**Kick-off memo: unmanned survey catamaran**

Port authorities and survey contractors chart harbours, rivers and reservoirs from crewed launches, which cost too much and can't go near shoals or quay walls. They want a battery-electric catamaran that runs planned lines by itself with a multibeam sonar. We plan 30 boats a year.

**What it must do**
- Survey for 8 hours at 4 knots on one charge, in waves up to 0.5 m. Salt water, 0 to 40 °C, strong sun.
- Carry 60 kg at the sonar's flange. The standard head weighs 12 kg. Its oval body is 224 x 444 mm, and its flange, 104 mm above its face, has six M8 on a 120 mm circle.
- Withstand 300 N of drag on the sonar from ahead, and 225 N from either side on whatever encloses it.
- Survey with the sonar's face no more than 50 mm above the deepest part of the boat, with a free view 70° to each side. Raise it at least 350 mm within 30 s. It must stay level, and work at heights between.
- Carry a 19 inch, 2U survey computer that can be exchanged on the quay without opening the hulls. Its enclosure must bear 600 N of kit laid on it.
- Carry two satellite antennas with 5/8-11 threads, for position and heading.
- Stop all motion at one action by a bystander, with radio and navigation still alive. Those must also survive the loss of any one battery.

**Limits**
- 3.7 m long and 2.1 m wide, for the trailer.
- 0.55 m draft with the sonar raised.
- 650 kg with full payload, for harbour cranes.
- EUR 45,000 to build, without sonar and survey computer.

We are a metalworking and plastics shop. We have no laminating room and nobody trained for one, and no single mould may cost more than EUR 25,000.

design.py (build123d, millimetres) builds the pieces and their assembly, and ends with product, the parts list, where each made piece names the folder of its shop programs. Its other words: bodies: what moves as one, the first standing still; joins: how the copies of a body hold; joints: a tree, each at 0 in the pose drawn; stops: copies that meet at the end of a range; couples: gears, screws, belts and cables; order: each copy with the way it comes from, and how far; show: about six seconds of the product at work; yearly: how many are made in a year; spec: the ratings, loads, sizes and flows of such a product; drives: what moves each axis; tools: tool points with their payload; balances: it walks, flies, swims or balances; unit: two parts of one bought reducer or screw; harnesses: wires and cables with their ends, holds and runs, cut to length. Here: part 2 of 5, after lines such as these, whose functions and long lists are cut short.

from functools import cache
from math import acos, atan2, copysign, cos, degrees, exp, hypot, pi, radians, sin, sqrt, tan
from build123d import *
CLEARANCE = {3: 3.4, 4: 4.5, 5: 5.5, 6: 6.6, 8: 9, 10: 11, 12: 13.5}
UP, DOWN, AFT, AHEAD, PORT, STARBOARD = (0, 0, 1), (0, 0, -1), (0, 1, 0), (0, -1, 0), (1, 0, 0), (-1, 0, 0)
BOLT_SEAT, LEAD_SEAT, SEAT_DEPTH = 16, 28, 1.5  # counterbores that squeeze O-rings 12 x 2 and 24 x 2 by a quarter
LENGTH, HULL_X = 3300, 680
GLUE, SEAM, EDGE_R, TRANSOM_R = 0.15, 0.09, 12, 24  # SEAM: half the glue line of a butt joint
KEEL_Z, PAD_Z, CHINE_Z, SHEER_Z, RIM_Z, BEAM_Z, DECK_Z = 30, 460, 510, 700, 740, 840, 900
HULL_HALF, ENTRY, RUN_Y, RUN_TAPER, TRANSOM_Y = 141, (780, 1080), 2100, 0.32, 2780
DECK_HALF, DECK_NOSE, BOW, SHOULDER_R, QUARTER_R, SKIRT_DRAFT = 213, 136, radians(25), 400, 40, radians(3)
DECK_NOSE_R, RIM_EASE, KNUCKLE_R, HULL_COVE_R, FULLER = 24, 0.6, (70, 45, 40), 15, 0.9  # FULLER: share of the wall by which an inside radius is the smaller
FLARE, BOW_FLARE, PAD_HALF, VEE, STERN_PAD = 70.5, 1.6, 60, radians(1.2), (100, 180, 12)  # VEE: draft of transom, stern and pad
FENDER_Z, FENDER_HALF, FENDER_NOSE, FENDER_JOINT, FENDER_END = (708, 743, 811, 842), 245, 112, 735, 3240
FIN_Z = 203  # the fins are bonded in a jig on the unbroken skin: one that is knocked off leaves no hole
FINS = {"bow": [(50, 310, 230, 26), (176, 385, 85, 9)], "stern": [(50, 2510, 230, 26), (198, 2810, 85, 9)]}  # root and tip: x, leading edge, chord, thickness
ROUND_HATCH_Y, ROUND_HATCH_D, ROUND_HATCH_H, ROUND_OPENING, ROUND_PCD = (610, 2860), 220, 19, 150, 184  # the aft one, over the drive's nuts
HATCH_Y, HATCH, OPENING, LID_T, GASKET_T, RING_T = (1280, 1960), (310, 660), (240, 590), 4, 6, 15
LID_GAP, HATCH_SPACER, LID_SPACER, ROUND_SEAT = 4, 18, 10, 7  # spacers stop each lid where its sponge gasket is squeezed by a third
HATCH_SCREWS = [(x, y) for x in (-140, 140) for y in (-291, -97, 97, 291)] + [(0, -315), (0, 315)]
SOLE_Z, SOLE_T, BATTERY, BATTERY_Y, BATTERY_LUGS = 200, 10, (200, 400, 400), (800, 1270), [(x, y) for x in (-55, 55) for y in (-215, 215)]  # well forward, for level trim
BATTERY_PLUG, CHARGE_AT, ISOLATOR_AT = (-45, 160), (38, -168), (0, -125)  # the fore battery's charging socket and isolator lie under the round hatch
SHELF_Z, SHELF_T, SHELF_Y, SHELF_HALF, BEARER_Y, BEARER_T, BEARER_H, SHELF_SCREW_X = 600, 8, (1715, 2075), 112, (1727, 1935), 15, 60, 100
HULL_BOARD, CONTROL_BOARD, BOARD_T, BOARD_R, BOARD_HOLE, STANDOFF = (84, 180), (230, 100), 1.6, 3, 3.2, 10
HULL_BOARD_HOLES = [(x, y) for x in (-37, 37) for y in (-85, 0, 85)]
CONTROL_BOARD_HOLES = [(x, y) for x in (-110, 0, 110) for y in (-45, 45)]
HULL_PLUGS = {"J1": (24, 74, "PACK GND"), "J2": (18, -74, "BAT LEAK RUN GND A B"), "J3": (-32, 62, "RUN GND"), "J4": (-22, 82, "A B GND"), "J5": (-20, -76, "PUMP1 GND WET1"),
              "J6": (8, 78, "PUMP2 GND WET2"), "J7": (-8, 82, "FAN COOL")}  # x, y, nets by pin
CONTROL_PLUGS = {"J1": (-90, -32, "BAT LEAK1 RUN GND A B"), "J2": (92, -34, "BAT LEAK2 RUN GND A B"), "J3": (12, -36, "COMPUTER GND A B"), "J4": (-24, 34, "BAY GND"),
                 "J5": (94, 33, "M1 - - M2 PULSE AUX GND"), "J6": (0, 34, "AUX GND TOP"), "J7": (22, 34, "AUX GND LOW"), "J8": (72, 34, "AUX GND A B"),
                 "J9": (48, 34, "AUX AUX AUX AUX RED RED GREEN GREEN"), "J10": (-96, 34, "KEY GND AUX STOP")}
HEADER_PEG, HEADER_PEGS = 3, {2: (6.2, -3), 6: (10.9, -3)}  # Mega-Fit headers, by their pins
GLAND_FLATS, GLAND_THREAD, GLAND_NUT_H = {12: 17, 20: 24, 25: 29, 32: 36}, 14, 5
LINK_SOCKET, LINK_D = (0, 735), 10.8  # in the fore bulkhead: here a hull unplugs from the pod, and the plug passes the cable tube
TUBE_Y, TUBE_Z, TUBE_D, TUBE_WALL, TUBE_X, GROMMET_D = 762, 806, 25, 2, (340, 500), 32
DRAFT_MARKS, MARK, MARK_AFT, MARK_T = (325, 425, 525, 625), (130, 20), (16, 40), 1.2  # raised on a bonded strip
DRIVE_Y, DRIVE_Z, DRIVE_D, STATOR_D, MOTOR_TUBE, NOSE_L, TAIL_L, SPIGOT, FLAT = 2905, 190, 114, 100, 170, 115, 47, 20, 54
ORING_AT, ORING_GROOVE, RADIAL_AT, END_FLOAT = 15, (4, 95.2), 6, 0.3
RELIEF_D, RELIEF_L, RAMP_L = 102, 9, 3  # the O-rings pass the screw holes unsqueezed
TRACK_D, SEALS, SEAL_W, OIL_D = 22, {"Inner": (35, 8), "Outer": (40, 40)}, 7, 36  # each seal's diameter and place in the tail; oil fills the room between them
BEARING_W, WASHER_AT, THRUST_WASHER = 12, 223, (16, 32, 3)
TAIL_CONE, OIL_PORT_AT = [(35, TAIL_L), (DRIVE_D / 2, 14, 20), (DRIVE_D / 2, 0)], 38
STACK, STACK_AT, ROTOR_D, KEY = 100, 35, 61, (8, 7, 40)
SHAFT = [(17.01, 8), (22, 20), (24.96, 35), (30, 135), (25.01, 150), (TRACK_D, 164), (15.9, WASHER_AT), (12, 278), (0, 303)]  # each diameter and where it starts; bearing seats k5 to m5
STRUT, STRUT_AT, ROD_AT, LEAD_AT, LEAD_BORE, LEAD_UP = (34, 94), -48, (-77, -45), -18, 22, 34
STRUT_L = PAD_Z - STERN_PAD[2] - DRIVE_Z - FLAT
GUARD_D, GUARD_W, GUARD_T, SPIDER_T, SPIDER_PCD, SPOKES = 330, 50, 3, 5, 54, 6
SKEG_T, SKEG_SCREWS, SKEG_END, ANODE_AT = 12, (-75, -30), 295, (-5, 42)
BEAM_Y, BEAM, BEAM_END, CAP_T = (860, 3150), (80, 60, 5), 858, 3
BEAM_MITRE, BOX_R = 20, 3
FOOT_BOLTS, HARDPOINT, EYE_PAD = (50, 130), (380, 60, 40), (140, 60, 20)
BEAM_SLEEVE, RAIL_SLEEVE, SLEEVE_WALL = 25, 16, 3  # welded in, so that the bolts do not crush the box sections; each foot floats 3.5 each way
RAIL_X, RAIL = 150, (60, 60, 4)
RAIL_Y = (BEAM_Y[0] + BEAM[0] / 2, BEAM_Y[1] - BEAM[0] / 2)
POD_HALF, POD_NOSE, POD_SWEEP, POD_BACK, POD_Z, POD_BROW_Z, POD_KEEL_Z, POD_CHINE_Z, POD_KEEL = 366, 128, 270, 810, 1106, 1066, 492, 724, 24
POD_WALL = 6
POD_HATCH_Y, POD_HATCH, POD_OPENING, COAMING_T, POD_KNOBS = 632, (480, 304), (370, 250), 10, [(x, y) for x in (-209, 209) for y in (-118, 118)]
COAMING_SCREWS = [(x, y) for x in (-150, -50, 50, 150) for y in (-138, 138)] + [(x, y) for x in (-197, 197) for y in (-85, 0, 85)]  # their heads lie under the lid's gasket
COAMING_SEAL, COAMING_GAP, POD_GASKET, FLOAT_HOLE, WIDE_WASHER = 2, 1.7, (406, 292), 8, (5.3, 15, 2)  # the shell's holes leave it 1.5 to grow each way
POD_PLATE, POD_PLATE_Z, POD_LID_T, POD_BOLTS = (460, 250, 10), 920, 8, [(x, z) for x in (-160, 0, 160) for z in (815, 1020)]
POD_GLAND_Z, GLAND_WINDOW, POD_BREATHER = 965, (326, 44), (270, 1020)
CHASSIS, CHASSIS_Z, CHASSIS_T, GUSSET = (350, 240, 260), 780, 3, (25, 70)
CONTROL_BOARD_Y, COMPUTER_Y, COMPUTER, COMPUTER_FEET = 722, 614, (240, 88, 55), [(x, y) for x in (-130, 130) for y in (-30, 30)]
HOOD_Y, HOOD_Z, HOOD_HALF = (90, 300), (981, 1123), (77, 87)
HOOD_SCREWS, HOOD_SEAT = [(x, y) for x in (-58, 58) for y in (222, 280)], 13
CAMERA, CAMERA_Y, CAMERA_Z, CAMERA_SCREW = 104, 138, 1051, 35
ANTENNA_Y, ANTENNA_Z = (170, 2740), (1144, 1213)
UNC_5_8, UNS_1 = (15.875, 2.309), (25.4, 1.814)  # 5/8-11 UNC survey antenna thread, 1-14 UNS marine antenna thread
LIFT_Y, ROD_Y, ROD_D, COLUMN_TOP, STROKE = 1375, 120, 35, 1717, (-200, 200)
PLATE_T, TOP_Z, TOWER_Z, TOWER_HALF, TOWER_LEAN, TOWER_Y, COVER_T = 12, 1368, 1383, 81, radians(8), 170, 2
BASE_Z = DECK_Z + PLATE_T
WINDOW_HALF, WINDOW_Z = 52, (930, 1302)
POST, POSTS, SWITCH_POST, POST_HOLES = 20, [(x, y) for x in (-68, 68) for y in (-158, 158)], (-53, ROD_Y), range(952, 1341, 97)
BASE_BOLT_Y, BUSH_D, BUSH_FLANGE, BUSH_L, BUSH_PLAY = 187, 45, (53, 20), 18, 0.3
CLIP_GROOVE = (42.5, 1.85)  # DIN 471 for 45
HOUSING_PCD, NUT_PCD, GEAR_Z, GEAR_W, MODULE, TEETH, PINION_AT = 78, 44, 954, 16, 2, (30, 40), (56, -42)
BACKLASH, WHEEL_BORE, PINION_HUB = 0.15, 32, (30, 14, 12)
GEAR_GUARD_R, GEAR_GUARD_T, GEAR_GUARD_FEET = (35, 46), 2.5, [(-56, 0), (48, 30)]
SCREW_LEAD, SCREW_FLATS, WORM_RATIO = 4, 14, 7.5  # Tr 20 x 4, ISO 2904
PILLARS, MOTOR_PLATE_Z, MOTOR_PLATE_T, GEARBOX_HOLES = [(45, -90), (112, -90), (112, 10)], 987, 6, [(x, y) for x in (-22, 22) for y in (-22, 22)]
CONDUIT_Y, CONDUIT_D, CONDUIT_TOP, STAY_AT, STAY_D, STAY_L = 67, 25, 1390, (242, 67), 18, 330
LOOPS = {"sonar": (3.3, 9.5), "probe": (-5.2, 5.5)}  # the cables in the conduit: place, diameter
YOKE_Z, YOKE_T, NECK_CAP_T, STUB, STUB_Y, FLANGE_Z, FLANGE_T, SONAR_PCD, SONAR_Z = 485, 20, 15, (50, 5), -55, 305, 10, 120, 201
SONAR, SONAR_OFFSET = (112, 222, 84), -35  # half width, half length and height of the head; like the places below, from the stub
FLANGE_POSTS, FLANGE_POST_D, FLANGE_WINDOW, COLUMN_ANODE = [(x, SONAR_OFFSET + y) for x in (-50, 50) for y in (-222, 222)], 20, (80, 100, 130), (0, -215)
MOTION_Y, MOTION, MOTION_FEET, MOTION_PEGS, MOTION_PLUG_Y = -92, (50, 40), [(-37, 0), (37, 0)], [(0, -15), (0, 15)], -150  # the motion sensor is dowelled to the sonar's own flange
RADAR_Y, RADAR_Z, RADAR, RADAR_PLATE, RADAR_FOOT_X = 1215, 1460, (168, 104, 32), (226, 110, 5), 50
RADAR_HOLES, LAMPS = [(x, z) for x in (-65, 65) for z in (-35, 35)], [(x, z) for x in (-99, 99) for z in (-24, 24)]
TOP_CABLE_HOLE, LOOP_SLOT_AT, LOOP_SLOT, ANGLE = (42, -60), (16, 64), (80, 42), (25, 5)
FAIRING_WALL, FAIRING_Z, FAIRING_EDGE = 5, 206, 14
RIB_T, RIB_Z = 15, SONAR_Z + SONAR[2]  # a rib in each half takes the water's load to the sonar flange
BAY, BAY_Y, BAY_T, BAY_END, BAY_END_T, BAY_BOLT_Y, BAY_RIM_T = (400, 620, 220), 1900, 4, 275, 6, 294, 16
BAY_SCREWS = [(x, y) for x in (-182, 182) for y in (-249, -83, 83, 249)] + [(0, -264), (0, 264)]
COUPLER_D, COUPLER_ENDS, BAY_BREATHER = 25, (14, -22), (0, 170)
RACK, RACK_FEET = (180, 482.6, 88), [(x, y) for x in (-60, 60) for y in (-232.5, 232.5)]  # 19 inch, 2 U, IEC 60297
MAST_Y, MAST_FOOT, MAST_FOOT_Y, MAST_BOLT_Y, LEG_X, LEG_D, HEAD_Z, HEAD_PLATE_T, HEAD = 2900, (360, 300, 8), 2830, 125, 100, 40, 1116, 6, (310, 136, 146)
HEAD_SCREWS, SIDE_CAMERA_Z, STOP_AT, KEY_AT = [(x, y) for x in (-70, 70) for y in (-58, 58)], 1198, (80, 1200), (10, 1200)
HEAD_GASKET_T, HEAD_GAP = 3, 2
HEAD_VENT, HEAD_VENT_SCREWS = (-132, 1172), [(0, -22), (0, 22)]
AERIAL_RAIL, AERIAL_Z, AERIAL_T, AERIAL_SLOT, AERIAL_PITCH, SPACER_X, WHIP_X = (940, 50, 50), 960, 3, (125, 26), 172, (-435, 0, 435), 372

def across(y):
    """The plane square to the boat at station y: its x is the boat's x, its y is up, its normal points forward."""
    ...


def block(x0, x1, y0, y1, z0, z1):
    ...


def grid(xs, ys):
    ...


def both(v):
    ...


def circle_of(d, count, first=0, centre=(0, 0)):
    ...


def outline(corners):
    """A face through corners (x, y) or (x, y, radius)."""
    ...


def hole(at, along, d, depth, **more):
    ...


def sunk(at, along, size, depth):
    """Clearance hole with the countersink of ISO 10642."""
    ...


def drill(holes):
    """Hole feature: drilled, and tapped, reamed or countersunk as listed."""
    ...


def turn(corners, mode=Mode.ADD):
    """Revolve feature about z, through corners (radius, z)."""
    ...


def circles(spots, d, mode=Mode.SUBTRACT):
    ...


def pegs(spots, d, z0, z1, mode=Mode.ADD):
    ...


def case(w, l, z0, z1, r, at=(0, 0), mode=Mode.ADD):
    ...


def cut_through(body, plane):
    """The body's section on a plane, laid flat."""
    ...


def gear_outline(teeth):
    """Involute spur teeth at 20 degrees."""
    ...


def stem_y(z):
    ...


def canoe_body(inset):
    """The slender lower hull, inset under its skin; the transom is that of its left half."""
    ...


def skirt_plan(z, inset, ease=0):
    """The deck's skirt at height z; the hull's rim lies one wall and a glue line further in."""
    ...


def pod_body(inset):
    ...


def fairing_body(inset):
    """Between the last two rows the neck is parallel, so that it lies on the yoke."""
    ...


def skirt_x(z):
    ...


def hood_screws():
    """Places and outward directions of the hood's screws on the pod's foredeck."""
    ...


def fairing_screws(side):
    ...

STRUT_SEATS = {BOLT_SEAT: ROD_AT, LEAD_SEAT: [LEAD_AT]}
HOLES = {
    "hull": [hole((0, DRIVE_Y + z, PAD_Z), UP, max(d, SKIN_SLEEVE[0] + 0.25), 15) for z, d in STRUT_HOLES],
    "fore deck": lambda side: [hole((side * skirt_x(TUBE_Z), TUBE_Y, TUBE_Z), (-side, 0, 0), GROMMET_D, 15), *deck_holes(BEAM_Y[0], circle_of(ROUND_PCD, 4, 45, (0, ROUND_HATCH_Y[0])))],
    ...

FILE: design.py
def make_power_shelf():
    with BuildPart() as shelf:
        with BuildSketch():
            with Locations((0, sum(SHELF_Y) / 2)):
                RectangleRounded(2 * SHELF_HALF, SHELF_Y[1] - SHELF_Y[0], 8)
            circles(grid(both(SHELF_SCREW_X), BEARER_Y), 6)
        extrude(amount=SHELF_T)
        drill(HOLES["power shelf"])
    return shelf.part


def make_stern_pad():
    """It is bedded under the hull's skin; the adhesive fills the shallow V."""
    width, length, top = STERN_PAD
    with BuildPart() as pad:
        case(width, length, 0, top, 20, (0, LEAD_AT))
        for d, stations in STRUT_SEATS.items():
            pegs(grid([0], stations), d, top - SEAT_DEPTH, top, Mode.SUBTRACT)
        drill(HOLES["stern pad"])
    return pad.part


def flat_bar(sizes, holes):
    with BuildPart() as bar:
        Box(*sizes, align=(Align.CENTER, Align.CENTER, Align.MIN))
        drill(holes)
    return bar.part


def round_bar(d, length, holes=(), wall=None):
    with BuildPart() as bar:
        with BuildSketch():
            Circle(d / 2)
            if wall:
                Circle(d / 2 - wall, mode=Mode.SUBTRACT)
        extrude(amount=length)
        if holes:
            drill(holes)
    return bar.part


def cover(outer, thickness, opening=None, screws=(), bore=CLEARANCE[6], holes=(), r=30):
    """A lid, or with an opening its gasket or its tapped ring."""
    with BuildPart() as plate:
        with BuildSketch():
            RectangleRounded(*outer, r)
            if opening:
                RectangleRounded(*opening, 20, mode=Mode.SUBTRACT)
            if screws:
                circles(screws, bore)
        extrude(amount=thickness)
        if holes:
            drill(holes)
    return plate.part


def make_hardpoint():
    return flat_bar(HARDPOINT, HOLES["hardpoint"])


def make_eye_pad():
    return flat_bar(EYE_PAD, HOLES["eye pad"])


def make_hatch_ring():
    return cover(HATCH, RING_T, OPENING, holes=HOLES["hatch ring"])


def make_hatch_gasket():
    return cover(HATCH, GASKET_T, OPENING, HATCH_SCREWS, HATCH_SPACER)


def make_hatch():
    return cover(HATCH, LID_T, screws=HATCH_SCREWS)


def make_round_ring():
    return round_bar(ROUND_HATCH_D, RING_T, HOLES["round ring"], (ROUND_HATCH_D - ROUND_OPENING) / 2)


def make_round_gasket():
    with BuildPart() as gasket:
        with BuildSketch():
            Circle(ROUND_HATCH_D / 2 - 3)
            circles([(0, 0)], ROUND_OPENING)
            circles(circle_of(ROUND_PCD, 4, 45), HATCH_SPACER)
        extrude(amount=GASKET_T)
    return gasket.part


def make_round_hatch():
    r, screws = ROUND_HATCH_D / 2, circle_of(ROUND_PCD, 4, 45)
    with BuildPart() as hatch:
        turn([(ROUND_OPENING / 2, 0), (r, 0), (r - 7, ROUND_HATCH_H, 6), (0, ROUND_HATCH_H), (0, ROUND_HATCH_H - 5), (ROUND_OPENING / 2, ROUND_HATCH_H - 5, 5)])
        pegs(screws, CLEARANCE[6], 0, ROUND_SEAT, Mode.SUBTRACT)
        pegs(screws, 13, ROUND_SEAT, ROUND_HATCH_H, Mode.SUBTRACT)
    return hatch.part


def fender_plan(z, proud, nose):
    tip = DECK_NOSE - DECK_NOSE_R * (1 / sin(BOW) - 1) - proud / sin(BOW)
    half = DECK_HALF + proud
    side = [((nose - tip) * tan(BOW), nose), (half, tip + half / tan(BOW), SHOULDER_R + proud), (half, FENDER_JOINT)]
    return Plane.XY.offset(z) * outline(side + [(-c[0], *c[1:]) for c in side[::-1]])


def make_bow_fender():
    proud = FENDER_HALF - DECK_HALF
    rows = zip(FENDER_Z, (4, proud, proud, 4), (DECK_NOSE - 4, FENDER_NOSE, FENDER_NOSE, DECK_NOSE - 2))
    outer, skirt = [fender_plan(*row) for row in rows], [skirt_plan(z, -GLUE) for z in (SHEER_Z, BEAM_Z + 10)]
    with BuildPart() as fender:
        loft(outer, ruled=True)
        loft(skirt, ruled=True, mode=Mode.SUBTRACT)
    return fender.part


def fender_section():
    low, lower_crease, upper_crease, high = FENDER_Z
    return [(skirt_x(low), low), (DECK_HALF + 4, low), (FENDER_HALF, lower_crease), (FENDER_HALF, upper_crease), (DECK_HALF + 4, high), (skirt_x(high), high)]


def make_side_fender():
    with BuildPart() as fender:
        extrude(Plane.XZ * outline(fender_section()), (FENDER_END - FENDER_JOINT) / 2, both=True)
    return fender.part


@cache
def fin(which, side):
    with BuildPart() as blade:
        if side < 0:
            mirror(fin(which, 1), Plane.YZ)
        else:
            for x, lead, chord, thickness in FINS[which]:
                with BuildSketch(Plane.YZ.offset(x)):
                    with Locations((lead + chord / 2, FIN_Z)):
                        Ellipse(chord / 2, thickness / 2)
            loft()
            add(canoe_body(-SEAM / 2), mode=Mode.SUBTRACT)
    return blade.part


def make_left_bow_fin():
    return fin("bow", 1)


def make_right_bow_fin():
    return fin("bow", -1)


def make_left_stern_fin():
    return fin("stern", 1)


def make_right_stern_fin():
    return fin("stern", -1)


@cache
def draft_scale(side):
    """A spine along the stem, with a tick every 100 of draft."""
    (reach, height), (near, far) = MARK, MARK_AFT
    ticks = [(aft, z + up * height / 2) for z in DRAFT_MARKS for aft, up in ((far, -1), (reach, -1), (reach, 1), (far, 1))][1:-1]
    face = outline([(stem_y(z) + aft, z) for aft, z in [(near, ticks[0][1]), *ticks, (near, ticks[-1][1])]])
    with BuildPart() as strip:
        if side < 0:
            mirror(draft_scale(1), Plane.YZ)
        else:
            extrude(Plane.YZ * face, HULL_HALF)
            add(canoe_body(-GLUE - MARK_T), mode=Mode.INTERSECT)
            add(canoe_body(-GLUE), mode=Mode.SUBTRACT)
    return strip.part


def make_port_draft_scale():
    return draft_scale(1)


def make_starboard_draft_scale():
    return draft_scale(-1)


def make_cable_tube():
    return round_bar(TUBE_D, TUBE_X[1] - TUBE_X[0], wall=TUBE_WALL)


# ---------------------------------------------------------------- propeller drives
def spigot_profile(way):
    """From the shoulder to the end of the stepped spigot that enters the motor tube, with its O-ring groove."""
    r, land, (width, root) = STATOR_D / 2 - 0.08, RELIEF_D / 2 - 0.1, ORING_GROOVE
    groove = [(r, ORING_AT - width / 2), (root / 2, ORING_AT - width / 2), (root / 2, ORING_AT + width / 2), (r, ORING_AT + width / 2)]
    return [(x, way * z) for x, z in ((land, 0), (land, RELIEF_L), (r, RELIEF_L + RAMP_L - 0.5), *groove, (r, SPIGOT - 1), (r - 1, SPIGOT))]


TUBE_MOUTH = [(RELIEF_D / 2 + 0.5, 0), (RELIEF_D / 2, 1), (RELIEF_D / 2, RELIEF_L), (STATOR_D / 2, RELIEF_L + RAMP_L)]


def make_motor_tube():
    with BuildPart() as tube:
        turn([(DRIVE_D / 2, 0), (DRIVE_D / 2, MOTOR_TUBE), *[(r, MOTOR_TUBE - z) for r, z in TUBE_MOUTH], *TUBE_MOUTH[::-1]])
        drill(HOLES["motor tube"])
    return tube.part


NOSE_BORE = [(20.5, SPIGOT), (20, SPIGOT - 0.5), (20, SPIGOT - 12), (16, SPIGOT - 12), (16, SPIGOT - 15)]
NOSE_R = 20
TAIL_BORE = [(24, -SPIGOT), (23.5, 0.5 - SPIGOT), (23.5, BEARING_W + END_FLOAT - SPIGOT), (20.5, BEARING_W + END_FLOAT - SPIGOT), (20.5, 17 - SPIGOT), (TRACK_D / 2 + 1, 17 - SPIGOT)]
(INNER_SEAL_D, INNER_SEAL_AT), (OUTER_SEAL_D, OUTER_SEAL_AT) = SEALS.values()
SEAL_BORE = [(OUTER_SEAL_D / 2 + 0.5, TAIL_L), (OUTER_SEAL_D / 2, TAIL_L - 1), (OUTER_SEAL_D / 2, OUTER_SEAL_AT), (OIL_D / 2, OUTER_SEAL_AT), (OIL_D / 2, INNER_SEAL_AT + SEAL_W + 1.5),
             (INNER_SEAL_D / 2, INNER_SEAL_AT + SEAL_W), (INNER_SEAL_D / 2, INNER_SEAL_AT), (TRACK_D / 2 + 1, INNER_SEAL_AT)]


def make_drive_nose():
    with BuildPart() as nose:
        turn([(0, -NOSE_L), (DRIVE_D / 2, -NOSE_L, NOSE_R), (DRIVE_D / 2, 0), *spigot_profile(1), *NOSE_BORE, (0, NOSE_BORE[-1][1])])
        Box(200, 2 * FLAT, 400, mode=Mode.INTERSECT)
        with BuildSketch(across(FLAT)):
            for d, stations in STRUT_SEATS.items():
                circles(grid([0], stations), d, Mode.ADD)
        extrude(amount=SEAT_DEPTH, mode=Mode.SUBTRACT)
        drill(HOLES["drive nose"])
    return nose.part


def make_drive_tail():
    with BuildPart() as tail:
        turn([*TAIL_CONE, *spigot_profile(-1), *TAIL_BORE, *SEAL_BORE[::-1]])
        drill(HOLES["drive tail"])
    return tail.part


def shaft_profile():
    corners = []
    for (d, start), (next_d, end), before in zip(SHAFT, SHAFT[1:], [0] + [d for d, _ in SHAFT]):
        edge, run = (1.2, 1.2) if not next_d else (1, 2.5) if end == WASHER_AT else (0.5, 0.5)  # the seals' lead-in follows DIN 3760
        corners += [(d / 2 - 0.5, start), (d / 2, start + 0.5)] if d > before else [(d / 2, start)]
        corners += [(d / 2, end - run), (d / 2 - edge, end)] if d > next_d else [(d / 2, end)]
    return corners


def make_propeller_shaft():
    relief = SHAFT[-2][1]
    with BuildPart() as shaft:
        turn([(0, SHAFT[0][1]), *shaft_profile(), (0, SHAFT[-1][1])])
        turn([(4.7, relief), (7, relief), (7, relief + 3), (4.7, relief + 3)], Mode.SUBTRACT)
        with BuildSketch(Plane((0, 8.5, STACK_AT + STACK / 2), x_dir=UP, z_dir=AFT)):  # keyway, DIN 6885
            SlotOverall(KEY[2], KEY[0])
        extrude(amount=6, mode=Mode.SUBTRACT)
        drill(HOLES["propeller shaft"])
    return shaft.part


def strut_section():
    width, chord = STRUT
    with BuildSketch() as sketch:
        with Locations((0, STRUT_AT)):
            SlotOverall(chord, width, rotation=90)
    return sketch.sketch.face()


def make_strut():
    with BuildPart() as strut:
        extrude(strut_section(), STRUT_L)
        drill(HOLES["strut"])
    return strut.part


def make_guard_ring():
    return round_bar(GUARD_D, GUARD_W, HOLES["guard ring"], GUARD_T)


def make_guard_spider():
    reach = GUARD_D / 2 - GUARD_T - 0.1
    with BuildPart() as spider:
        with BuildSketch():
            for r in (128, 84):
                Circle(r)
                Circle(r - 4, mode=Mode.SUBTRACT)
            Circle(35)
            with PolarLocations(reach / 2 + 5, SPOKES):
                Rectangle(reach, 6)
            Circle(reach, mode=Mode.INTERSECT)
            circles([(0, 0)], 27)
        extrude(amount=SPIDER_T)
        drill(HOLES["guard spider"])
    return spider.part


def make_skeg():
    top, foot = DRIVE_Z - FLAT, DRIVE_Z - GUARD_D / 2
    blade = outline([(-95, top), (-118, 36, 15), (-92, 0, 15), (SKEG_END, 0, 8), (SKEG_END, foot, 8), (62, foot, 40), (-2, top)])
    with BuildPart() as skeg:
        extrude(blade, SKEG_T)
        case(68, 46, 0, SKEG_T, 6, (sum(SKEG_SCREWS) / 2, top - 38), Mode.SUBTRACT)
        drill(HOLES["skeg"])
    return skeg.part


# ---------------------------------------------------------------- frame
def box_section(w, h, wall):
    with BuildSketch() as sketch:
        RectangleRounded(w, h, BOX_R)
        Rectangle(w - 2 * wall, h - 2 * wall, mode=Mode.SUBTRACT)
    return sketch.sketch.face()


def beam_end(side):
    return Plane((side * BEAM_END, 0, 0), x_dir=AFT, z_dir=(side * cos(radians(BEAM_MITRE)), 0, sin(radians(BEAM_MITRE))))


def beam(holes):
    with BuildPart() as tube:
        extrude(Plane.YZ * box_section(*BEAM), BEAM_END + 30, both=True)
        for side in both(1):
            split(bisect_by=beam_end(side), keep=Keep.BOTTOM)
        drill(holes)
    return tube.part


def make_front_beam():
    return beam(HOLES["front beam"])


def make_aft_beam():
    return beam(HOLES["aft beam"])


def make_beam_cap():
    return cover((BEAM[0] - 4, BEAM[1] - 1), CAP_T, r=BOX_R)


def make_frame_rail():
    with BuildPart() as rail:
        extrude(across(RAIL_Y[1]) * box_section(*RAIL), RAIL_Y[1] - RAIL_Y[0])
        drill(HOLES["frame rail"])
    return rail.part


def make_beam_sleeve():
    return round_bar(BEAM_SLEEVE, BEAM[1], wall=SLEEVE_WALL)


def make_rail_sleeve():
    return round_bar(RAIL_SLEEVE, RAIL[1], wall=SLEEVE_WALL)


def make_pod_plate():
    """The pod's glands stand in its window."""
    top = POD_PLATE[2]
    with BuildPart() as plate:
        with BuildSketch():
            with Locations((0, POD_PLATE_Z)):
                RectangleRounded(*POD_PLATE[:2], 25)
            with Locations((0, POD_GLAND_Z)):
                SlotOverall(*GLAND_WINDOW, mode=Mode.SUBTRACT)
        extrude(amount=top)
        pegs(POD_BOLTS, BOLT_SEAT, top - SEAT_DEPTH, top, Mode.SUBTRACT)
        drill(HOLES["pod plate"])
    return plate.part


# ---------------------------------------------------------------- pod
def make_pod_shell():
    with BuildPart() as shell:
        add(pod_body(0))
        case(*POD_OPENING, POD_Z - 20, POD_Z + 5, 20, (0, POD_HATCH_Y), Mode.SUBTRACT)
        add(pod_body(POD_WALL), mode=Mode.SUBTRACT)
        drill(HOLES["pod shell"])
    return shell.part


def make_pod_coaming():
    return cover(POD_HATCH, COAMING_T, POD_OPENING, holes=HOLES["pod coaming"])


def make_coaming_seal():
    return cover(POD_HATCH, COAMING_SEAL, POD_OPENING, COAMING_SCREWS, CLEARANCE[5])


def make_pod_lid_gasket():
    return cover(POD_GASKET, GASKET_T, POD_OPENING)


def make_pod_lid():
    return cover(POD_HATCH, POD_LID_T, screws=POD_KNOBS)


def channel_section(width, first, second, t):
    """A sheet folded up at one or both ends of its width, with an inner radius of one thickness."""
    near = [(t, t, t), (t, first), (0, first), (0, 0, 2 * t)] if first else [(0, t), (0, 0)]
    return outline([*near, (width, 0, 2 * t), (width, second), (width - t, second), (width - t, t, t)])


def make_chassis():
    """Its y and z count from the front edge of the shelf."""
    width, depth, height = CHASSIS
    front = POD_BACK - POD_WALL - depth
    with BuildPart() as chassis:
        extrude(Plane.YZ * channel_section(depth, 0, height, CHASSIS_T), width / 2, both=True)
        with BuildSketch(across(depth)):
            circles([(x, z - CHASSIS_Z) for x, z in POD_BOLTS], CLEARANCE[8], Mode.ADD)
            with Locations((0, POD_GLAND_Z - CHASSIS_Z)):
                SlotOverall(*GLAND_WINDOW)
        extrude(amount=CHASSIS_T, mode=Mode.SUBTRACT)
        pegs([(x, CONTROL_BOARD_Y - front + y) for x, y in CONTROL_BOARD_HOLES], CLEARANCE[3], 0, CHASSIS_T, Mode.SUBTRACT)
        pegs([(x, COMPUTER_Y - front + y) for x, y in COMPUTER_FEET], CLEARANCE[5], 0, CHASSIS_T, Mode.SUBTRACT)
    return chassis.part


def make_chassis_gusset():
    with BuildPart() as gusset:
        extrude(outline([(0, 0), (CHASSIS[1], 0), (CHASSIS[1], GUSSET[1]), (0, GUSSET[0], 8)]), CHASSIS_T)
    return gusset.part


def make_camera_hood():
    """It is bolted through the foredeck on a bed of butyl, which is not drawn"""
    (low, high), (narrow, wide) = HOOD_Z, HOOD_HALF
    face = across(HOOD_Y[1]) * outline([(-narrow, low, 20), (narrow, low, 20), (wide, high, 22), (-wide, high, 22)])
    with BuildPart() as hood:
        extrude(face, HOOD_Y[1] - HOOD_Y[0])
        fillet(hood.faces().sort_by(Axis.Y)[0].edges(), 9)
        with Locations((0, ANTENNA_Y[0], high)):
            Cone(60, 38, ANTENNA_Z[0] - high, align=(Align.CENTER, Align.CENTER, Align.MIN))
        fillet(hood.faces().sort_by(Axis.Z)[-1].edges(), 10)
        for y, size in ((HOOD_Y[0], CAMERA + 18), (HOOD_Y[0] + 8, CAMERA + 5), (CAMERA_Y, CAMERA + 3)):
            with BuildSketch(across(y)):
                with Locations((0, CAMERA_Z)):
                    RectangleRounded(size, size, size / 2 - 20)
        loft(ruled=True, mode=Mode.SUBTRACT)
        drill([hole((x, CAMERA_Y, CAMERA_Z + z), AFT, 2.8, 12) for x, z in grid(both(CAMERA_SCREW), both(CAMERA_SCREW))])
        drill([hole((0, CAMERA_Y, CAMERA_Z), AFT, 22, 40), hole((0, ANTENNA_Y[0], ANTENNA_Z[0]), DOWN, 13.6, 90), hole((0, ANTENNA_Y[0], ANTENNA_Z[0]), DOWN, 16.1, 18)])
        with Locations(across(CAMERA_Y)), Locations((0, CAMERA_Z)):
            Cylinder(LEAD_SEAT / 2, 2 * SEAT_DEPTH, mode=Mode.SUBTRACT)
        add(pod_body(0).moved(Pos(0, -GLUE, GLUE / 2)), mode=Mode.SUBTRACT)
        drill([hole(p, n, CLEARANCE[5], 20) for p, n in hood_screws()])
        drill([hole(p + n * (HOOD_SEAT + 1), n, 11, 40) for p, n in hood_screws()])
    return hood.part


# ---------------------------------------------------------------- sonar lift
def make_lift_base():
    plan = outline([(-180, -200, 10), (180, -200, 10), (180, 35, 10), (260, 45, 15), (260, 89, 15), (180, 99, 10), (180, 200, 10), (-180, 200, 10)])
    with BuildPart() as base:
        with BuildSketch():
            add(plan)
            circles([(0, 0)], 48)
            circles(grid([0], both(ROD_Y)), BUSH_D)
            circles([(0, CONDUIT_Y)], CONDUIT_D + 4)
            circles(grid(both(RAIL_X), both(BASE_BOLT_Y)), CLEARANCE[8])
        extrude(amount=PLATE_T)
        drill(HOLES["lift base"])
    return base.part


def make_tower_top():
    with BuildPart() as top:
        with BuildSketch():
            RectangleRounded(156, 2 * (TOWER_Y - COVER_T) - 1, 4)
            circles(grid([0], both(ROD_Y)), BUSH_D)
            circles([(0, 0), *grid(both(TOP_CABLE_HOLE[0]), TOP_CABLE_HOLE[1:])], 26)
            with Locations(LOOP_SLOT_AT):
                SlotOverall(*LOOP_SLOT, mode=Mode.SUBTRACT)
        extrude(amount=PLATE_T)
        drill(HOLES["tower top"])
    return top.part


def make_tower_post():
    return flat_bar((POST, POST, TOP_Z - BASE_Z), HOLES["tower post"])


def tower_side():
    """The outer face of the port cover's sloping side: x runs down the slope, z into the tower."""
    return Plane((TOWER_HALF, TOWER_Y, TOWER_Z), x_dir=(sin(TOWER_LEAN), 0, -cos(TOWER_LEAN)), z_dir=(-cos(TOWER_LEAN), 0, -sin(TOWER_LEAN)))


def make_tower_cover():
    side = tower_side()
    with BuildPart() as cover_:
        extrude(side * (Plane.YZ * channel_section(2 * TOWER_Y, 170, 170, COVER_T)), 520, both=True)
        add(block(0.5, 200, -200, 200, BASE_Z + 1, TOWER_Z), mode=Mode.INTERSECT)
        with BuildSketch(Plane.XZ):
            with Locations((0, sum(WINDOW_Z) / 2)):
                RectangleRounded(2 * WINDOW_HALF, WINDOW_Z[1] - WINDOW_Z[0], 12)
            circles(grid(POSTS[-1][:1], POST_HOLES), 6, Mode.ADD)
        extrude(amount=200, both=True, mode=Mode.SUBTRACT)
        with BuildSketch(side):
            with Locations(*[(along, TOWER_Y) for along in (60, 160, 260)]):
                RectangleRounded(44, 150, 12)
        extrude(amount=COVER_T, mode=Mode.SUBTRACT)
    return cover_.part


BUSH_OUTSIDE = [(BUSH_D / 2 - 0.7, -BUSH_L), (BUSH_D / 2 + 0.04, 1.5 - BUSH_L), (BUSH_D / 2 + 0.04, 0), (BUSH_FLANGE[0] / 2, 0), (BUSH_FLANGE[0] / 2, BUSH_FLANGE[1])]
BUSH_BORE = [((ROD_D + BUSH_PLAY) / 2 + lead_in, z) for lead_in, z in ((0.5, -BUSH_L), (0, 0.5 - BUSH_L), (0, BUSH_FLANGE[1]))]
HOUSING_OUTSIDE = [(32, 32), (33, 31), (33, 8), (45, 8), (45, 0)]
HOUSING_BORE = [(28, 0), (27.5, 0.5), (27.5, 26), (24, 26), (24, 32)]
SLEEVE_OUTSIDE = [(14, -13), (15.005, -12), (15.005, 26), (18.5, 26), (18.5, 34), (28, 34), (28, 42)]
SLEEVE_SPIGOT = [(15.48, 48), (15.98, 47.5), (15.98, 42), (28, 42)]
SLEEVE_RELIEF = (13.8, -2.5, 0.5)


def make_guide_bush():
    with BuildPart() as bush:
        turn(BUSH_OUTSIDE + BUSH_BORE[::-1])
        root, width = CLIP_GROOVE
        turn([(root / 2, -PLATE_T - width), (BUSH_D, -PLATE_T - width), (BUSH_D, -PLATE_T), (root / 2, -PLATE_T)], Mode.SUBTRACT)
    return bush.part


def make_bearing_housing():
    with BuildPart() as housing:
        turn(HOUSING_OUTSIDE + HOUSING_BORE)
        drill(HOLES["bearing housing"])
    return housing.part


def make_nut_sleeve():
    """Its lower end is threaded M30 x 1.5 for a self-locking bearing nut."""
    root, low, high = SLEEVE_RELIEF
    with BuildPart() as sleeve:
        turn([(11, SLEEVE_OUTSIDE[0][1]), *SLEEVE_OUTSIDE, *SLEEVE_SPIGOT[-2::-1], (11, 48)])
        turn([(root, low), (16, low), (16, high), (root, high)], Mode.SUBTRACT)
        drill(HOLES["nut sleeve"])
    return sleeve.part


def make_lift_wheel():
    with BuildPart() as wheel:
        extrude(gear_outline(TEETH[1]), GEAR_W)
        pegs([(0, 0)], WHEEL_BORE, 0, GEAR_W, Mode.SUBTRACT)
        drill(HOLES["lift wheel"])
    return wheel.part


def make_lift_pinion():
    hub, length, bore = PINION_HUB
    with BuildPart() as pinion:
        extrude(gear_outline(TEETH[0]), GEAR_W)
        pegs([(0, 0)], hub, -length, 0)
        pegs([(0, 0)], bore, -length, GEAR_W, Mode.SUBTRACT)
        drill(HOLES["lift pinion"])
    return pinion.part


def make_gear_guard():
    height, gears = MOTOR_PLATE_Z - BASE_Z - 1, list(zip((PINION_AT, (0, 0)), GEAR_GUARD_R))
    with BuildPart() as guard:
        for centre, r in gears:
            pegs([centre], 2 * (r + GEAR_GUARD_T), 0, height)
        pegs(GEAR_GUARD_FEET, 24, 0, 6)
        for (centre, r), roof in zip(gears, (0, GEAR_GUARD_T)):
            pegs([centre], 2 * r, 0, height - roof, Mode.SUBTRACT)
        pegs([(0, 0)], NUT_PCD + 14, 0, height, Mode.SUBTRACT)
        pegs(GEAR_GUARD_FEET, CLEARANCE[5], 0, 6, Mode.SUBTRACT)
    return guard.part


def make_motor_pillar():
    return round_bar(14, MOTOR_PLATE_Z - BASE_Z, HOLES["motor pillar"])


def make_motor_plate():
    plan = outline([(23, -101, 8), (123, -101, 8), (123, 21, 8), (70, 21, 8), (42, -9, 8), (23, -9, 6)])
    with BuildPart() as plate:
        with BuildSketch():
            add(plan)
            circles([PINION_AT], 30.3)
            circles(PILLARS, CLEARANCE[6])
        extrude(amount=MOTOR_PLATE_T)
        drill(HOLES["motor plate"])
    return plate.part


def make_cable_stay():
    return round_bar(STAY_D, STAY_L, HOLES["cable stay"])


def make_column_rod():
    return round_bar(ROD_D, COLUMN_TOP - YOKE_Z, HOLES["column rod"])


def make_column_head():
    with BuildPart() as head:
        with BuildSketch():
            SlotCenterToCenter(2 * ROD_Y, ROD_D + 1, rotation=90)
        extrude(amount=8)
        drill(HOLES["column head"])
    return head.part


def neck_section(inset):
    return cut_through(fairing_body(inset), Plane((0, LIFT_Y, YOKE_Z - 5)))


def make_column_yoke():
    with BuildPart() as yoke:
        extrude(neck_section(FAIRING_WALL + GLUE), YOKE_T)
        with BuildSketch():  # the flats keep the lift screw from turning
            Circle(8.2)
            Rectangle(SCREW_FLATS + 0.3, 20, mode=Mode.INTERSECT)
        extrude(amount=YOKE_T, mode=Mode.SUBTRACT)
        drill(HOLES["column yoke"])
    return yoke.part


def make_sonar_stub():
    return round_bar(STUB[0], YOKE_Z - YOKE_T - FLANGE_Z - FLANGE_T, wall=STUB[1])


def make_sonar_flange():
    width, length, at = FLANGE_WINDOW
    with BuildPart() as flange:
        with BuildSketch():
            with Locations((0, SONAR_OFFSET)):
                RectangleRounded(*[2 * v + FLANGE_POST_D + 8 for v in (FLANGE_POSTS[-1][0], FLANGE_POSTS[-1][1] - SONAR_OFFSET)], 14)
            Circle(75)
            circles([(0, 0), (0, MOTION_PLUG_Y)], 30)
            circles(circle_of(SONAR_PCD, 6), CLEARANCE[8])
            with Locations((0, at)):
                RectangleRounded(width, length, 15, mode=Mode.SUBTRACT)
        extrude(amount=FLANGE_T)
        drill(HOLES["sonar flange"])
    return flange.part


def make_flange_post():
    return round_bar(FLANGE_POST_D, FLANGE_Z - RIB_Z, HOLES["flange post"])


def make_fairing_rib():
    """The port one as it lies; the starboard one is turned over. Its y counts from the stub."""
    faces = [cut_through(fairing_body(FAIRING_WALL + SEAM), Plane((0, LIFT_Y + STUB_Y, z))) for z in (RIB_Z, RIB_Z - RIB_T)]
    with BuildPart() as rib:
        with BuildSketch():
            add(faces[0])
            add(faces[1], mode=Mode.INTERSECT)
            with Locations((0, SONAR_OFFSET)):
                Ellipse(SONAR[0] + 3, SONAR[1] + 3, mode=Mode.SUBTRACT)
            split(bisect_by=Plane.YZ.offset(0.5))
        extrude(amount=RIB_T)
        drill(HOLES["fairing rib"])
    return rib.part


def make_cable_conduit():
    return round_bar(CONDUIT_D, CONDUIT_TOP - YOKE_Z + YOKE_T, wall=TUBE_WALL)

def make_neck_cap():
    with BuildPart() as cap:
        extrude(neck_section(0), NECK_CAP_T)
        fillet(cap.faces().sort_by(Axis.Z)[-1].edges(), 12)
        pegs(grid([0], both(ROD_Y)), ROD_D + 0.5, 0, NECK_CAP_T, Mode.SUBTRACT)
        pegs([(0, 0), (0, CONDUIT_Y)], CONDUIT_D + 0.5, 0, NECK_CAP_T, Mode.SUBTRACT)
    return cap.part


@cache
def fairing_mouth():
    return cut_through(fairing_body(2), Plane.XY.offset(FAIRING_Z))


@cache
def fairing_half(side):
    with BuildPart() as half:
        if side < 0:
            mirror(fairing_half(1), Plane.YZ)
        else:
            add(fairing_body(0))
            add(block(SEAM, 300, 0, LENGTH, FAIRING_Z, YOKE_Z - GLUE), mode=Mode.INTERSECT)
            add(fairing_body(FAIRING_WALL), mode=Mode.SUBTRACT)
            extrude(Pos(0, 0, FAIRING_Z) * fairing_mouth(), 8, mode=Mode.SUBTRACT)  # blunts the edge round the sonar
            drill([sunk(p, -n, 5, FAIRING_WALL) for p, n in fairing_screws(1)])
    return half.part


def make_left_fairing():
    return fairing_half(1)


def make_right_fairing():
    return fairing_half(-1)


def make_radar_plate():
    width, height, thickness = RADAR_PLATE
    pivot = TOP_Z + PLATE_T + 17 - RADAR_Z
    with BuildPart() as plate:
        with BuildSketch() as sketch:
            Rectangle(width, height)
            chamfer(sketch.vertices(), 19)
            fillet(sketch.vertices(), 14)
            with Locations(*grid(both(RADAR_FOOT_X), [pivot + 10])):
                SlotOverall(44, 24, rotation=90)
            circles(RADAR_HOLES + grid(both(RADAR_FOOT_X), [pivot]), CLEARANCE[5])
            circles(LAMPS, 8.3)
            circles([(TOP_CABLE_HOLE[0], 0)], 20)
        extrude(amount=thickness)
    return plate.part


def make_radar_foot():
    leg, t = ANGLE
    with BuildPart() as foot:
        extrude(Plane.YZ * outline([(0, 0), (leg, 0), (leg, t), (t, t), (t, leg), (0, leg)]), 18, both=True)
        drill(HOLES["radar foot"])
    return foot.part


# ---------------------------------------------------------------- dry bay, mast and aerial rail
def make_bay_body():
    width, length, height = BAY
    with BuildPart() as body:
        extrude(Plane.XZ * Pos(-width / 2, 0) * channel_section(width, height, height, BAY_T), length / 2, both=True)
        pegs(grid(both(RAIL_X), both(BAY_BOLT_Y)), CLEARANCE[8], 0, BAY_T, Mode.SUBTRACT)
        pegs(RACK_FEET, CLEARANCE[5], 0, BAY_T, Mode.SUBTRACT)
    return body.part


def bay_end(holes):
    half, low = BAY[0] / 2 - BAY_T - 0.1, BAY_T + 0.1
    with BuildPart() as end:
        extrude(outline([(-half, low, BAY_T), (half, low, BAY_T), (half, BAY[2]), (-half, BAY[2])]), BAY_END_T)
        drill(holes)
    return end.part


def make_bay_front():
    return bay_end(HOLES["bay front"])


def make_bay_back():
    return bay_end(HOLES["bay back"])


BAY_LID, BAY_OPENING = (BAY[0], 2 * BAY_END), (BAY[0] - 64, 2 * BAY_END - 50)


def make_bay_rim():
    return cover(BAY_LID, BAY_RIM_T, BAY_OPENING, holes=HOLES["bay rim"], r=3)


def make_bay_gasket():
    return cover(BAY_LID, GASKET_T, BAY_OPENING, BAY_SCREWS, LID_SPACER, r=3)


def make_bay_lid():
    return cover(BAY_LID, LID_T, screws=BAY_SCREWS, r=3)


def make_mast_foot():
    with BuildPart() as foot:
        with BuildSketch():
            RectangleRounded(*MAST_FOOT[:2], 15)
            circles(grid(both(RAIL_X), both(MAST_BOLT_Y)), CLEARANCE[8])
            circles(grid(both(LEG_X), [MAST_Y - MAST_FOOT_Y]), CLEARANCE[10])
        extrude(amount=MAST_FOOT[2])
        drill(HOLES["mast foot"])
    return foot.part


def make_mast_leg():
    return round_bar(LEG_D, HEAD_Z - HEAD_PLATE_T - DECK_Z - MAST_FOOT[2], HOLES["mast leg"])


def make_head_plate():
    half, tongue = HEAD[1] / 2 + 2, ANTENNA_Y[1] - MAST_Y - 30
    plan = outline([(-222, -half, 15), (-40, -half, 15), (-30, tongue, 20), (30, tongue, 20), (40, -half, 15), (HEAD[0] / 2 + 2, -half, 10), (HEAD[0] / 2 + 2, half, 10), (-222, half, 15)])
    with BuildPart() as plate:
        with BuildSketch():
            add(plan)
            circles(grid(both(LEG_X), [0]), CLEARANCE[10])
            circles(HEAD_SCREWS, 5)
        extrude(amount=HEAD_PLATE_T)
        drill(HOLES["head plate"])
    return plate.part


def make_mast_head():
    width, depth, height = HEAD
    lens, vent = SIDE_CAMERA_Z - HEAD_Z, Vector(HEAD_VENT[0], -depth / 2, HEAD_VENT[1] - HEAD_Z)
    cheek = across(depth / 2 - 6) * outline([(2 - width / 2, 0), (-218, 0), (-218, 62, 10), (2 - width / 2, 75)])
    with BuildPart() as head:
        case(width, depth, 0, height, 10)
        fillet(head.faces().sort_by(Axis.Z)[-1].edges(), 9)
        case(width - 16, depth - 8, 0, height - 4, 6, (4, 0), Mode.SUBTRACT)
        extrude(cheek, 6)
        pegs(HEAD_SCREWS, 14, 0, 24)
        add(block(vent.X - 12, vent.X + 8, vent.Y + 3, vent.Y + 13, vent.Z - 30, vent.Z + 30))
        drill([hole(vent, AFT, 8, 15), *[hole(vent + (x, 0, z), AFT, 2.8, 10) for x, z in HEAD_VENT_SCREWS]])
        split(bisect_by=Plane.XY.offset(HEAD_GAP))
        pegs(HEAD_SCREWS, 11, 0, HEAD_GAP)
        with Locations(Plane((-width / 2, 0, lens), z_dir=PORT)):
            Cylinder(LEAD_SEAT / 2, 2 * SEAT_DEPTH, mode=Mode.SUBTRACT)
        pegs(HEAD_SCREWS, 3.3, 0, 18, Mode.SUBTRACT)
        drill([hole((-width / 2, y, lens + z), PORT, 2.8, 14) for y, z in grid(both(CAMERA_SCREW), both(CAMERA_SCREW))])
        drill([hole((-width / 2, 0, lens), PORT, 22, 14), *[hole((x, depth / 2, z - HEAD_Z), AHEAD, 22.5, 6) for x, z in (STOP_AT, KEY_AT)]])
    return head.part


def make_head_gasket():
    width, depth, _ = HEAD
    with BuildPart() as gasket:
        case(width, depth, 0, HEAD_GASKET_T, 10)
        case(width - 16, depth - 8, 0, HEAD_GASKET_T, 6, (4, 0), Mode.SUBTRACT)
    return gasket.part


def make_antenna_post():
    return round_bar(30, ANTENNA_Z[1] - HEAD_Z, HOLES["antenna post"])


def make_aerial_rail():
    """A channel, open aft; its y counts from the web and its z from the underside."""
    length, depth, height = AERIAL_RAIL
    with BuildPart() as rail:
        extrude(Plane((0, 0, 0), x_dir=UP, z_dir=STARBOARD) * channel_section(height, depth, depth, AERIAL_T), length / 2, both=True)
        with BuildSketch(across(AERIAL_T)):
            with Locations((0, height / 2)), GridLocations(AERIAL_PITCH, 0, 4, 1):
                SlotOverall(*AERIAL_SLOT)
        extrude(amount=AERIAL_T, mode=Mode.SUBTRACT)
        pegs(grid(SPACER_X, [depth / 2]), CLEARANCE[8], 0, AERIAL_T, Mode.SUBTRACT)
        pegs(grid(both(WHIP_X), [depth / 2]), CLEARANCE[12], height - AERIAL_T, height, Mode.SUBTRACT)
    return rail.part


def make_rail_spacer():
    return round_bar(30, AERIAL_Z - DECK_Z, HOLES["rail spacer"])


def board(sizes, holes, plugs):
    with BuildPart() as laminate:
        with BuildSketch():
            RectangleRounded(*sizes, BOARD_R)
            circles(holes, BOARD_HOLE)
            for x, y, nets in (plugs["J1"], plugs["J2"]):
                reach, back = HEADER_PEGS[len(nets.split())]
                circles(grid((x - reach, x + reach), [y + back]), HEADER_PEG)
        extrude(amount=BOARD_T)
    return laminate.part


def make_hull_board():
    return board(HULL_BOARD, HULL_BOARD_HOLES, HULL_PLUGS)


def make_control_board():
    return board(CONTROL_BOARD, CONTROL_BOARD_HOLES, CONTROL_PLUGS)


# ---------------------------------------------------------------- standard parts
ACROSS_FLATS = {3: 5.5, 5: 8, 6: 10, 8: 13, 10: 16, 12: 18, 16: 24}
KEY_SIZE = {3: 2.5, 4: 3, 5: 4, 6: 5, 8: 6, 10: 8}


def hexagon(flats, z0, z1, mode=Mode.ADD):
    extrude(Pos(0, 0, z0) * outline(circle_of(flats / cos(pi / 6), 6)), z1 - z0, mode=mode)


def make_fastener(name):
    """Screws, nuts and washers, by the name of their standard."""
    kind, size = name.split()
    d, length = (*map(float, size.lstrip("M").split("x")), 0)[:2]
    r = d / 2
    shank = [(0, -length), (r - 0.4, -length), (r, 0.4 - length)]
    with BuildPart() as part:
        if kind == "ISO4762":
            head = {4: 7, 5: 8.5, 6: 10, 8: 13, 10: 16}[d] / 2
            turn([*shank, (r, 0), (head, 0), (head, d), (0, d)])
            hexagon(KEY_SIZE[d], d / 2, d, Mode.SUBTRACT)
        elif kind == "ISO7380":
            head = {3: 5.7, 4: 7.6, 5: 9.5, 6: 10.5, 8: 14}[d] / 2
            turn([*shank, (r, 0), (head, 0), (head, 0.08 * d), (0.78 * head, 0.34 * d), (0.42 * head, 0.55 * d), (0, 0.55 * d)])
            hexagon(0.6 * d, 0.15 * d, d, Mode.SUBTRACT)
        elif kind == "ISO10642":
            turn([*shank, (r, -0.62 * d), (1.12 * d, 0), (0, 0)])
            hexagon(0.62 * d, -0.4 * d, 0, Mode.SUBTRACT)
        elif kind == "ISO4017":
            turn([*shank, (r, 0), (0, 0)])
            hexagon(ACROSS_FLATS[d], 0, {6: 4, 8: 5.3, 12: 7.5}[d])
        elif kind == "TAPPING":
            turn([(0, -length), (0.1 * d, -length), (r, 0.8 * d - length), (r, 0), (0.95 * d, 0), (0.95 * d, 0.45 * d), (0.6 * d, 0.8 * d), (0, 0.8 * d)])
        elif kind in ("ISO4026", "ROD"):
            turn([*shank, (r, 0), (0, 0)])
        elif kind == "ISO2338":
            pegs([(0, 0)], d, 0, length)
        elif kind == "ISO7089":
            bore, outer, thickness = {5: (5.3, 10, 1), 6: (6.4, 12, 1.6), 8: (8.4, 16, 1.6), 10: (10.5, 20, 2), 12: (13, 24, 2.5)}[d]
            turn([(bore / 2, 0), (outer / 2, 0), (outer / 2, thickness), (bore / 2, thickness)])
        else:
            height = d / 2 if kind == "ISO4035" else {3: 2.4, 5: 4.7, 6: 5.2, 8: 6.8, 10: 8.4, 12: 10.8}[d]
            hexagon(ACROSS_FLATS[d], 0, height)
            if kind == "ISO7040":
                pegs([(0, 0)], 0.85 * ACROSS_FLATS[d], height, height + 0.3 * d)
            pegs([(0, 0)], d, 0, 2 * d, Mode.SUBTRACT)
    return part.part


def turned(corners):
    with BuildPart() as part:
        turn(corners)
    return part.part


def make_ring(bore, outer, width):
    return turned([(bore / 2, 0), (outer / 2, 0), (outer / 2, width), (bore / 2, width)])


def make_o_ring(bore, cord):
    with BuildPart() as ring:
        Torus((bore + cord) / 2, cord / 2)
    return ring.part


def make_gland(size, bore):
    flats, height = GLAND_FLATS[size], 22
    with BuildPart() as gland:
        turn([(0, -GLAND_THREAD), (size / 2, -GLAND_THREAD), (size / 2, 6), (flats / 2, 6), (flats / 2, height - 5), (0.38 * flats, height), (0, height)])
        hexagon(flats, 0, 5)
        pegs([(0, 0)], bore, -GLAND_THREAD, height, Mode.SUBTRACT)
    return gland.part


def make_gland_nut(size):
    with BuildPart() as nut:
        hexagon(GLAND_FLATS[size] + 1, 0, GLAND_NUT_H)
        pegs([(0, 0)], size, 0, GLAND_NUT_H, Mode.SUBTRACT)
    return nut.part


def make_vent(size):
    flats = GLAND_FLATS[size] + 2
    with BuildPart() as vent:
        turn([(0, -GLAND_THREAD), (size / 2, -GLAND_THREAD), (size / 2, 6), (flats / 2, 6), (flats / 2, 10, 2), (0, 10)])
        hexagon(flats, 0, 3)
        pegs([(0, 0)], size - 6, -GLAND_THREAD, 6, Mode.SUBTRACT)
        add(block(-size, size, -size / 6, size / 6, 3.5, 6), mode=Mode.SUBTRACT)
    return vent.part


def make_shell_vent():
    """A clamshell, open toward -y."""
    with BuildPart() as vent:
        case(22, 56, 0, 1.5, 10)
        extrude(Plane.YZ * outline([(-13, 1), (16, 1), (8, 11, 8), (-13, 11)]), 9, both=True)
        add(block(-7.5, 7.5, -13, 6, 1.5, 9), mode=Mode.SUBTRACT)
        pegs([(0, 0)], 8, 0, 2, Mode.SUBTRACT)
        pegs(HEAD_VENT_SCREWS, 3.8, 0, 2, Mode.SUBTRACT)
    return vent.part


def make_tube_bung():
    r = TUBE_D / 2 - TUBE_WALL
    return turned([(LINK_D / 2, -16), (r - 0.3, -16), (r + 1.1, -13), (r + 1.1, 0), (TUBE_D / 2, 0), (TUBE_D / 2, 4), (LINK_D / 2, 4)])


def make_antenna_nut():
    with BuildPart() as nut:
        hexagon(23.8, 0, 9.5)
        pegs([(0, 0)], UNC_5_8[0], 0, 9.5, Mode.SUBTRACT)
    return nut.part


def make_circlip():
    with BuildPart() as clip:
        with BuildSketch():
            Circle(25.5)
            Circle(CLIP_GROOVE[0] / 2, mode=Mode.SUBTRACT)
            with Locations((-25.5, 0)):
                Rectangle(12, 4, mode=Mode.SUBTRACT)
        extrude(amount=1.75)
    return clip.part


def make_slot_grommet():
    with BuildPart() as grommet:
        for grow, z, height, mode in ((5, -2, 2, Mode.ADD), (0, 0, PLATE_T, Mode.ADD), (5, PLATE_T, 2, Mode.ADD), (-4, -2, PLATE_T + 4, Mode.SUBTRACT)):
            with BuildSketch(Plane.XY.offset(z)):
                SlotOverall(LOOP_SLOT[0] + grow, LOOP_SLOT[1] + grow)
            extrude(amount=height, mode=mode)
    return grommet.part


def make_standoff():
    with BuildPart() as standoff:
        hexagon(5.5, 0, STANDOFF)
        pegs([(0, 0)], 3, -6, 0)
        pegs([(0, 0)], 3, STANDOFF - 7, STANDOFF, Mode.SUBTRACT)
    return standoff.part


def make_key():
    with BuildPart() as key:
        with BuildSketch():
            SlotOverall(KEY[2] - 0.1, KEY[0] - 0.02)
        extrude(amount=KEY[1])
    return key.part


def make_collar():
    """Its clamping screw is left out"""
    with BuildPart() as collar:
        turn([(ROD_D / 2, 0), (27.5, 0), (28.5, 1), (28.5, 15), (27.5, 16), (ROD_D / 2, 16)])
        add(block(0, 30, -0.8, 0.8, 0, 16), mode=Mode.SUBTRACT)
    return collar.part


def make_lock_nut():
    return turned([(15, 0), (19, 0), (22, 2), (22, 8), (19.5, 10.7), (15, 10.7)])


def make_grommet(opening, d, wall):
    r, bore = d / 2, opening / 2
    return turned([(bore, -wall - 3), (r - 1, -wall - 3), (r + 1.2, -wall), (r, -wall), (r, 0), (r + 3, 0), (r + 3, 3), (bore, 3)])


def make_conduit_bung():
    with BuildPart() as bung:
        r = CONDUIT_D / 2 - TUBE_WALL
        turn([(0, -16), (r - 0.2, -16), (r + 0.7, -13), (r + 0.7, 0), (CONDUIT_D / 2, 0), (r + 1, 6), (0, 6)])
        for y, d in LOOPS.values():
            pegs([(0, y)], d, -16, 6, Mode.SUBTRACT)
    return bung.part


def make_tie_mount():
    with BuildPart() as mount:
        case(20, 20, 0, 1.5, 3)
        add(block(-4, 4, -5, 5, 1.5, 6))
        add(block(-2.5, 2.5, -5, 5, 1.5, 4), mode=Mode.SUBTRACT)
    return mount.part


FOOT_T, LUG_T = 4, 1.5


def feet(spots, size=5):
    for spot in spots:
        case(*{5: (22, 22), 6: (30, 36)}[size], 0, FOOT_T, 4, spot)
    pegs(spots, CLEARANCE[size], 0, FOOT_T, Mode.SUBTRACT)


SOCKET_SIZES = {"RJ45": (11.9, 6.9, 13), "Mini-Fit 2x2": (10, 10, 9), "Mini-Fit 2x1": (10, 5.8, 9), "JST XH 3": (10.2, 6.1, 5), "JST XH 5": (15.2, 6.1, 5), "SMA": (8.4, 4), "M12 8": (15.4, 9), "M12 5": (15.4, 9), "M8 4": (11.4, 7),
                "M12 power 2": (18.4, 9), "push-pull 6": (19.4, 12), "SB175 2": (54.4, 25.4, 22)}
COUPLERS = {"M12 8": "Data coupler", "M12 power 2": "Supply coupler", "M8 4": "Probe coupler", "push-pull 6": "Link coupler"}
COLLAR = 3
SOCKETS = {  # kind, place on the case, way out
    "Motor controller": {"hall": ("JST XH 5", (55, 40, 44), UP), "bus": ("JST XH 3", (45, -40, 44), UP)},
    "Computer": {"mast": ("RJ45", (-105, 10, 55), UP), "bay": ("RJ45", (-70, 10, 55), UP), "camera": ("RJ45", (-25, -20, 55), UP), "aerial": ("SMA", (25, -20, 55), UP), "supply": ("Mini-Fit 2x2", (12, 22, 55), UP)},
    "Survey unit": {"net": ("RJ45", (-60, -60, 88), UP), "supply": ("Mini-Fit 2x1", (-90, -120, 50), STARBOARD), "probe": ("M8 4", (90, -150, 40), PORT), "sonar": ("M12 8", (90, 60, 60), PORT)},
    "Radio": {"net": ("M12 8", (-50, -55, 25), AHEAD), "aerial": ("SMA", (0, -40, 50), UP), "camera": ("M12 8", (-45, 35, 50), UP), "starboard": ("SMA", (-30, 55, 20), AFT), "port": ("SMA", (30, 55, 20), AFT)},
    "Radar": {"bus": ("M12 5", (TOP_CABLE_HOLE[0], 0, 0), DOWN)},
    "Battery": {name: ("SB175 2", (BATTERY_PLUG[0], way * BATTERY_PLUG[1], BATTERY[2]), UP) for name, way in (("fore", -1), ("aft", 1))},
    "Sonar": {name: (kind, (0, y, SONAR[2]), UP) for name, kind, y in (("sonar", "M12 8", CONDUIT_Y - STUB_Y + 9), ("probe", "M8 4", CONDUIT_Y - STUB_Y - 14), ("motion", "M8 4", MOTION_PLUG_Y))},  # subsea sockets of these sizes
    **{name: {"outer": (kind, (0, 0, COUPLER_ENDS[0] - COLLAR), UP), "inner": (kind, (0, 0, COUPLER_ENDS[1] + COLLAR), DOWN)} for kind, name in COUPLERS.items()},
}


def socket_mouth(at, out):
    return Plane(Vector(at) + Vector(out) * COLLAR, x_dir=UP if out[0] else PORT, z_dir=out)


def sockets(unit):
    for kind, at, out in SOCKETS[unit].values():
        *across_, depth = SOCKET_SIZES[kind]
        for rim, length, mode in ((3, COLLAR, Mode.ADD), (0, depth, Mode.SUBTRACT)):
            face = Face.make_rect(*[v + rim for v in across_]) if len(across_) > 1 else Face(Wire.make_circle((across_[0] + rim) / 2))
            extrude(socket_mouth(at, out) * face, -length, mode=mode)
        if len(across_) == 1:
            extrude(socket_mouth(at, out) * Face(Wire.make_circle(across_[0] / 2 - 3.5)), -depth)
        elif kind == "RJ45":  # its comb of contacts
            extrude(socket_mouth(at, out) * Pos(0, 2.9) * Face.make_rect(8, 1.4), -depth)
        elif kind == "SB175 2":  # the wall between its poles
            extrude(socket_mouth(at, out) * Face.make_rect(2, across_[1]), -depth)


def boxed(sizes, spots, size=5, studs=(), stud=8, name=None):
    with BuildPart() as unit:
        case(*sizes[:2], 0, sizes[2], 6)
        chamfer(unit.faces().sort_by(Axis.Z)[-1].edges(), 2)
        feet(spots, size)
        if name:
            sockets(name)
        if studs:
            pegs(studs, 2 * stud, sizes[2], sizes[2] + 8)
            pegs(studs, stud, sizes[2] + 8, sizes[2] + 24)
    return unit.part


FUSE, FUSE_STUDS = (60, 76, 24), [(-14, -25), (-14, 25), (16, 25)]  # in, main way out, auxiliary way out
CONTROLLER, CONTROLLER_STUDS = (180, 104, 44), [(x, 0) for x in (-70, -35, 0, 35, 70)]
PUMP, PUMP_OUTLET = (86, 70, 80), (25, 0, 92)
CONTACTOR_H, CONTACTOR_STUDS = 58, [(0, -14), (0, 14)]


def make_battery():
    """Its poles lie in shrouded sockets, behind its own fuse and isolator."""
    top = BATTERY[2]
    with BuildPart() as battery:
        add(boxed(BATTERY, BATTERY_LUGS, 6, name="Battery"))
        pegs([CHARGE_AT, ISOLATOR_AT], 36, top, top + 14)
        case(34, 10, top + 14, top + 32, 4, ISOLATOR_AT)
        extrude(Plane.YZ * outline([(-70, top), (-56, top), (-56, top + 26, 6), (56, top + 26, 6), (56, top), (70, top), (70, top + 38, 14), (-70, top + 38, 14)]), 10, both=True)  # handle
    return battery.part


def make_socket_cap():
    width, depth, _ = SOCKET_SIZES["SB175 2"]
    with BuildPart() as cap:
        case(width + 0.4, depth + 0.4, -12, 0, 1)
        add(block(-1.2, 1.2, -depth, depth, -12, 0), mode=Mode.SUBTRACT)
        case(width + 6, depth + 6, 0, 5, 3)
    return cap.part


def make_coupler(name):
    """A sealed panel socket with a second socket behind it."""
    r, (outer, inner) = COUPLER_D / 2, COUPLER_ENDS
    with BuildPart() as coupler:
        turn([(0, inner + COLLAR), (r, inner + COLLAR), (r, outer - COLLAR), (0, outer - COLLAR)])
        hexagon(GLAND_FLATS[COUPLER_D] + 1, 0, 4)
        sockets(name)
    return coupler.part
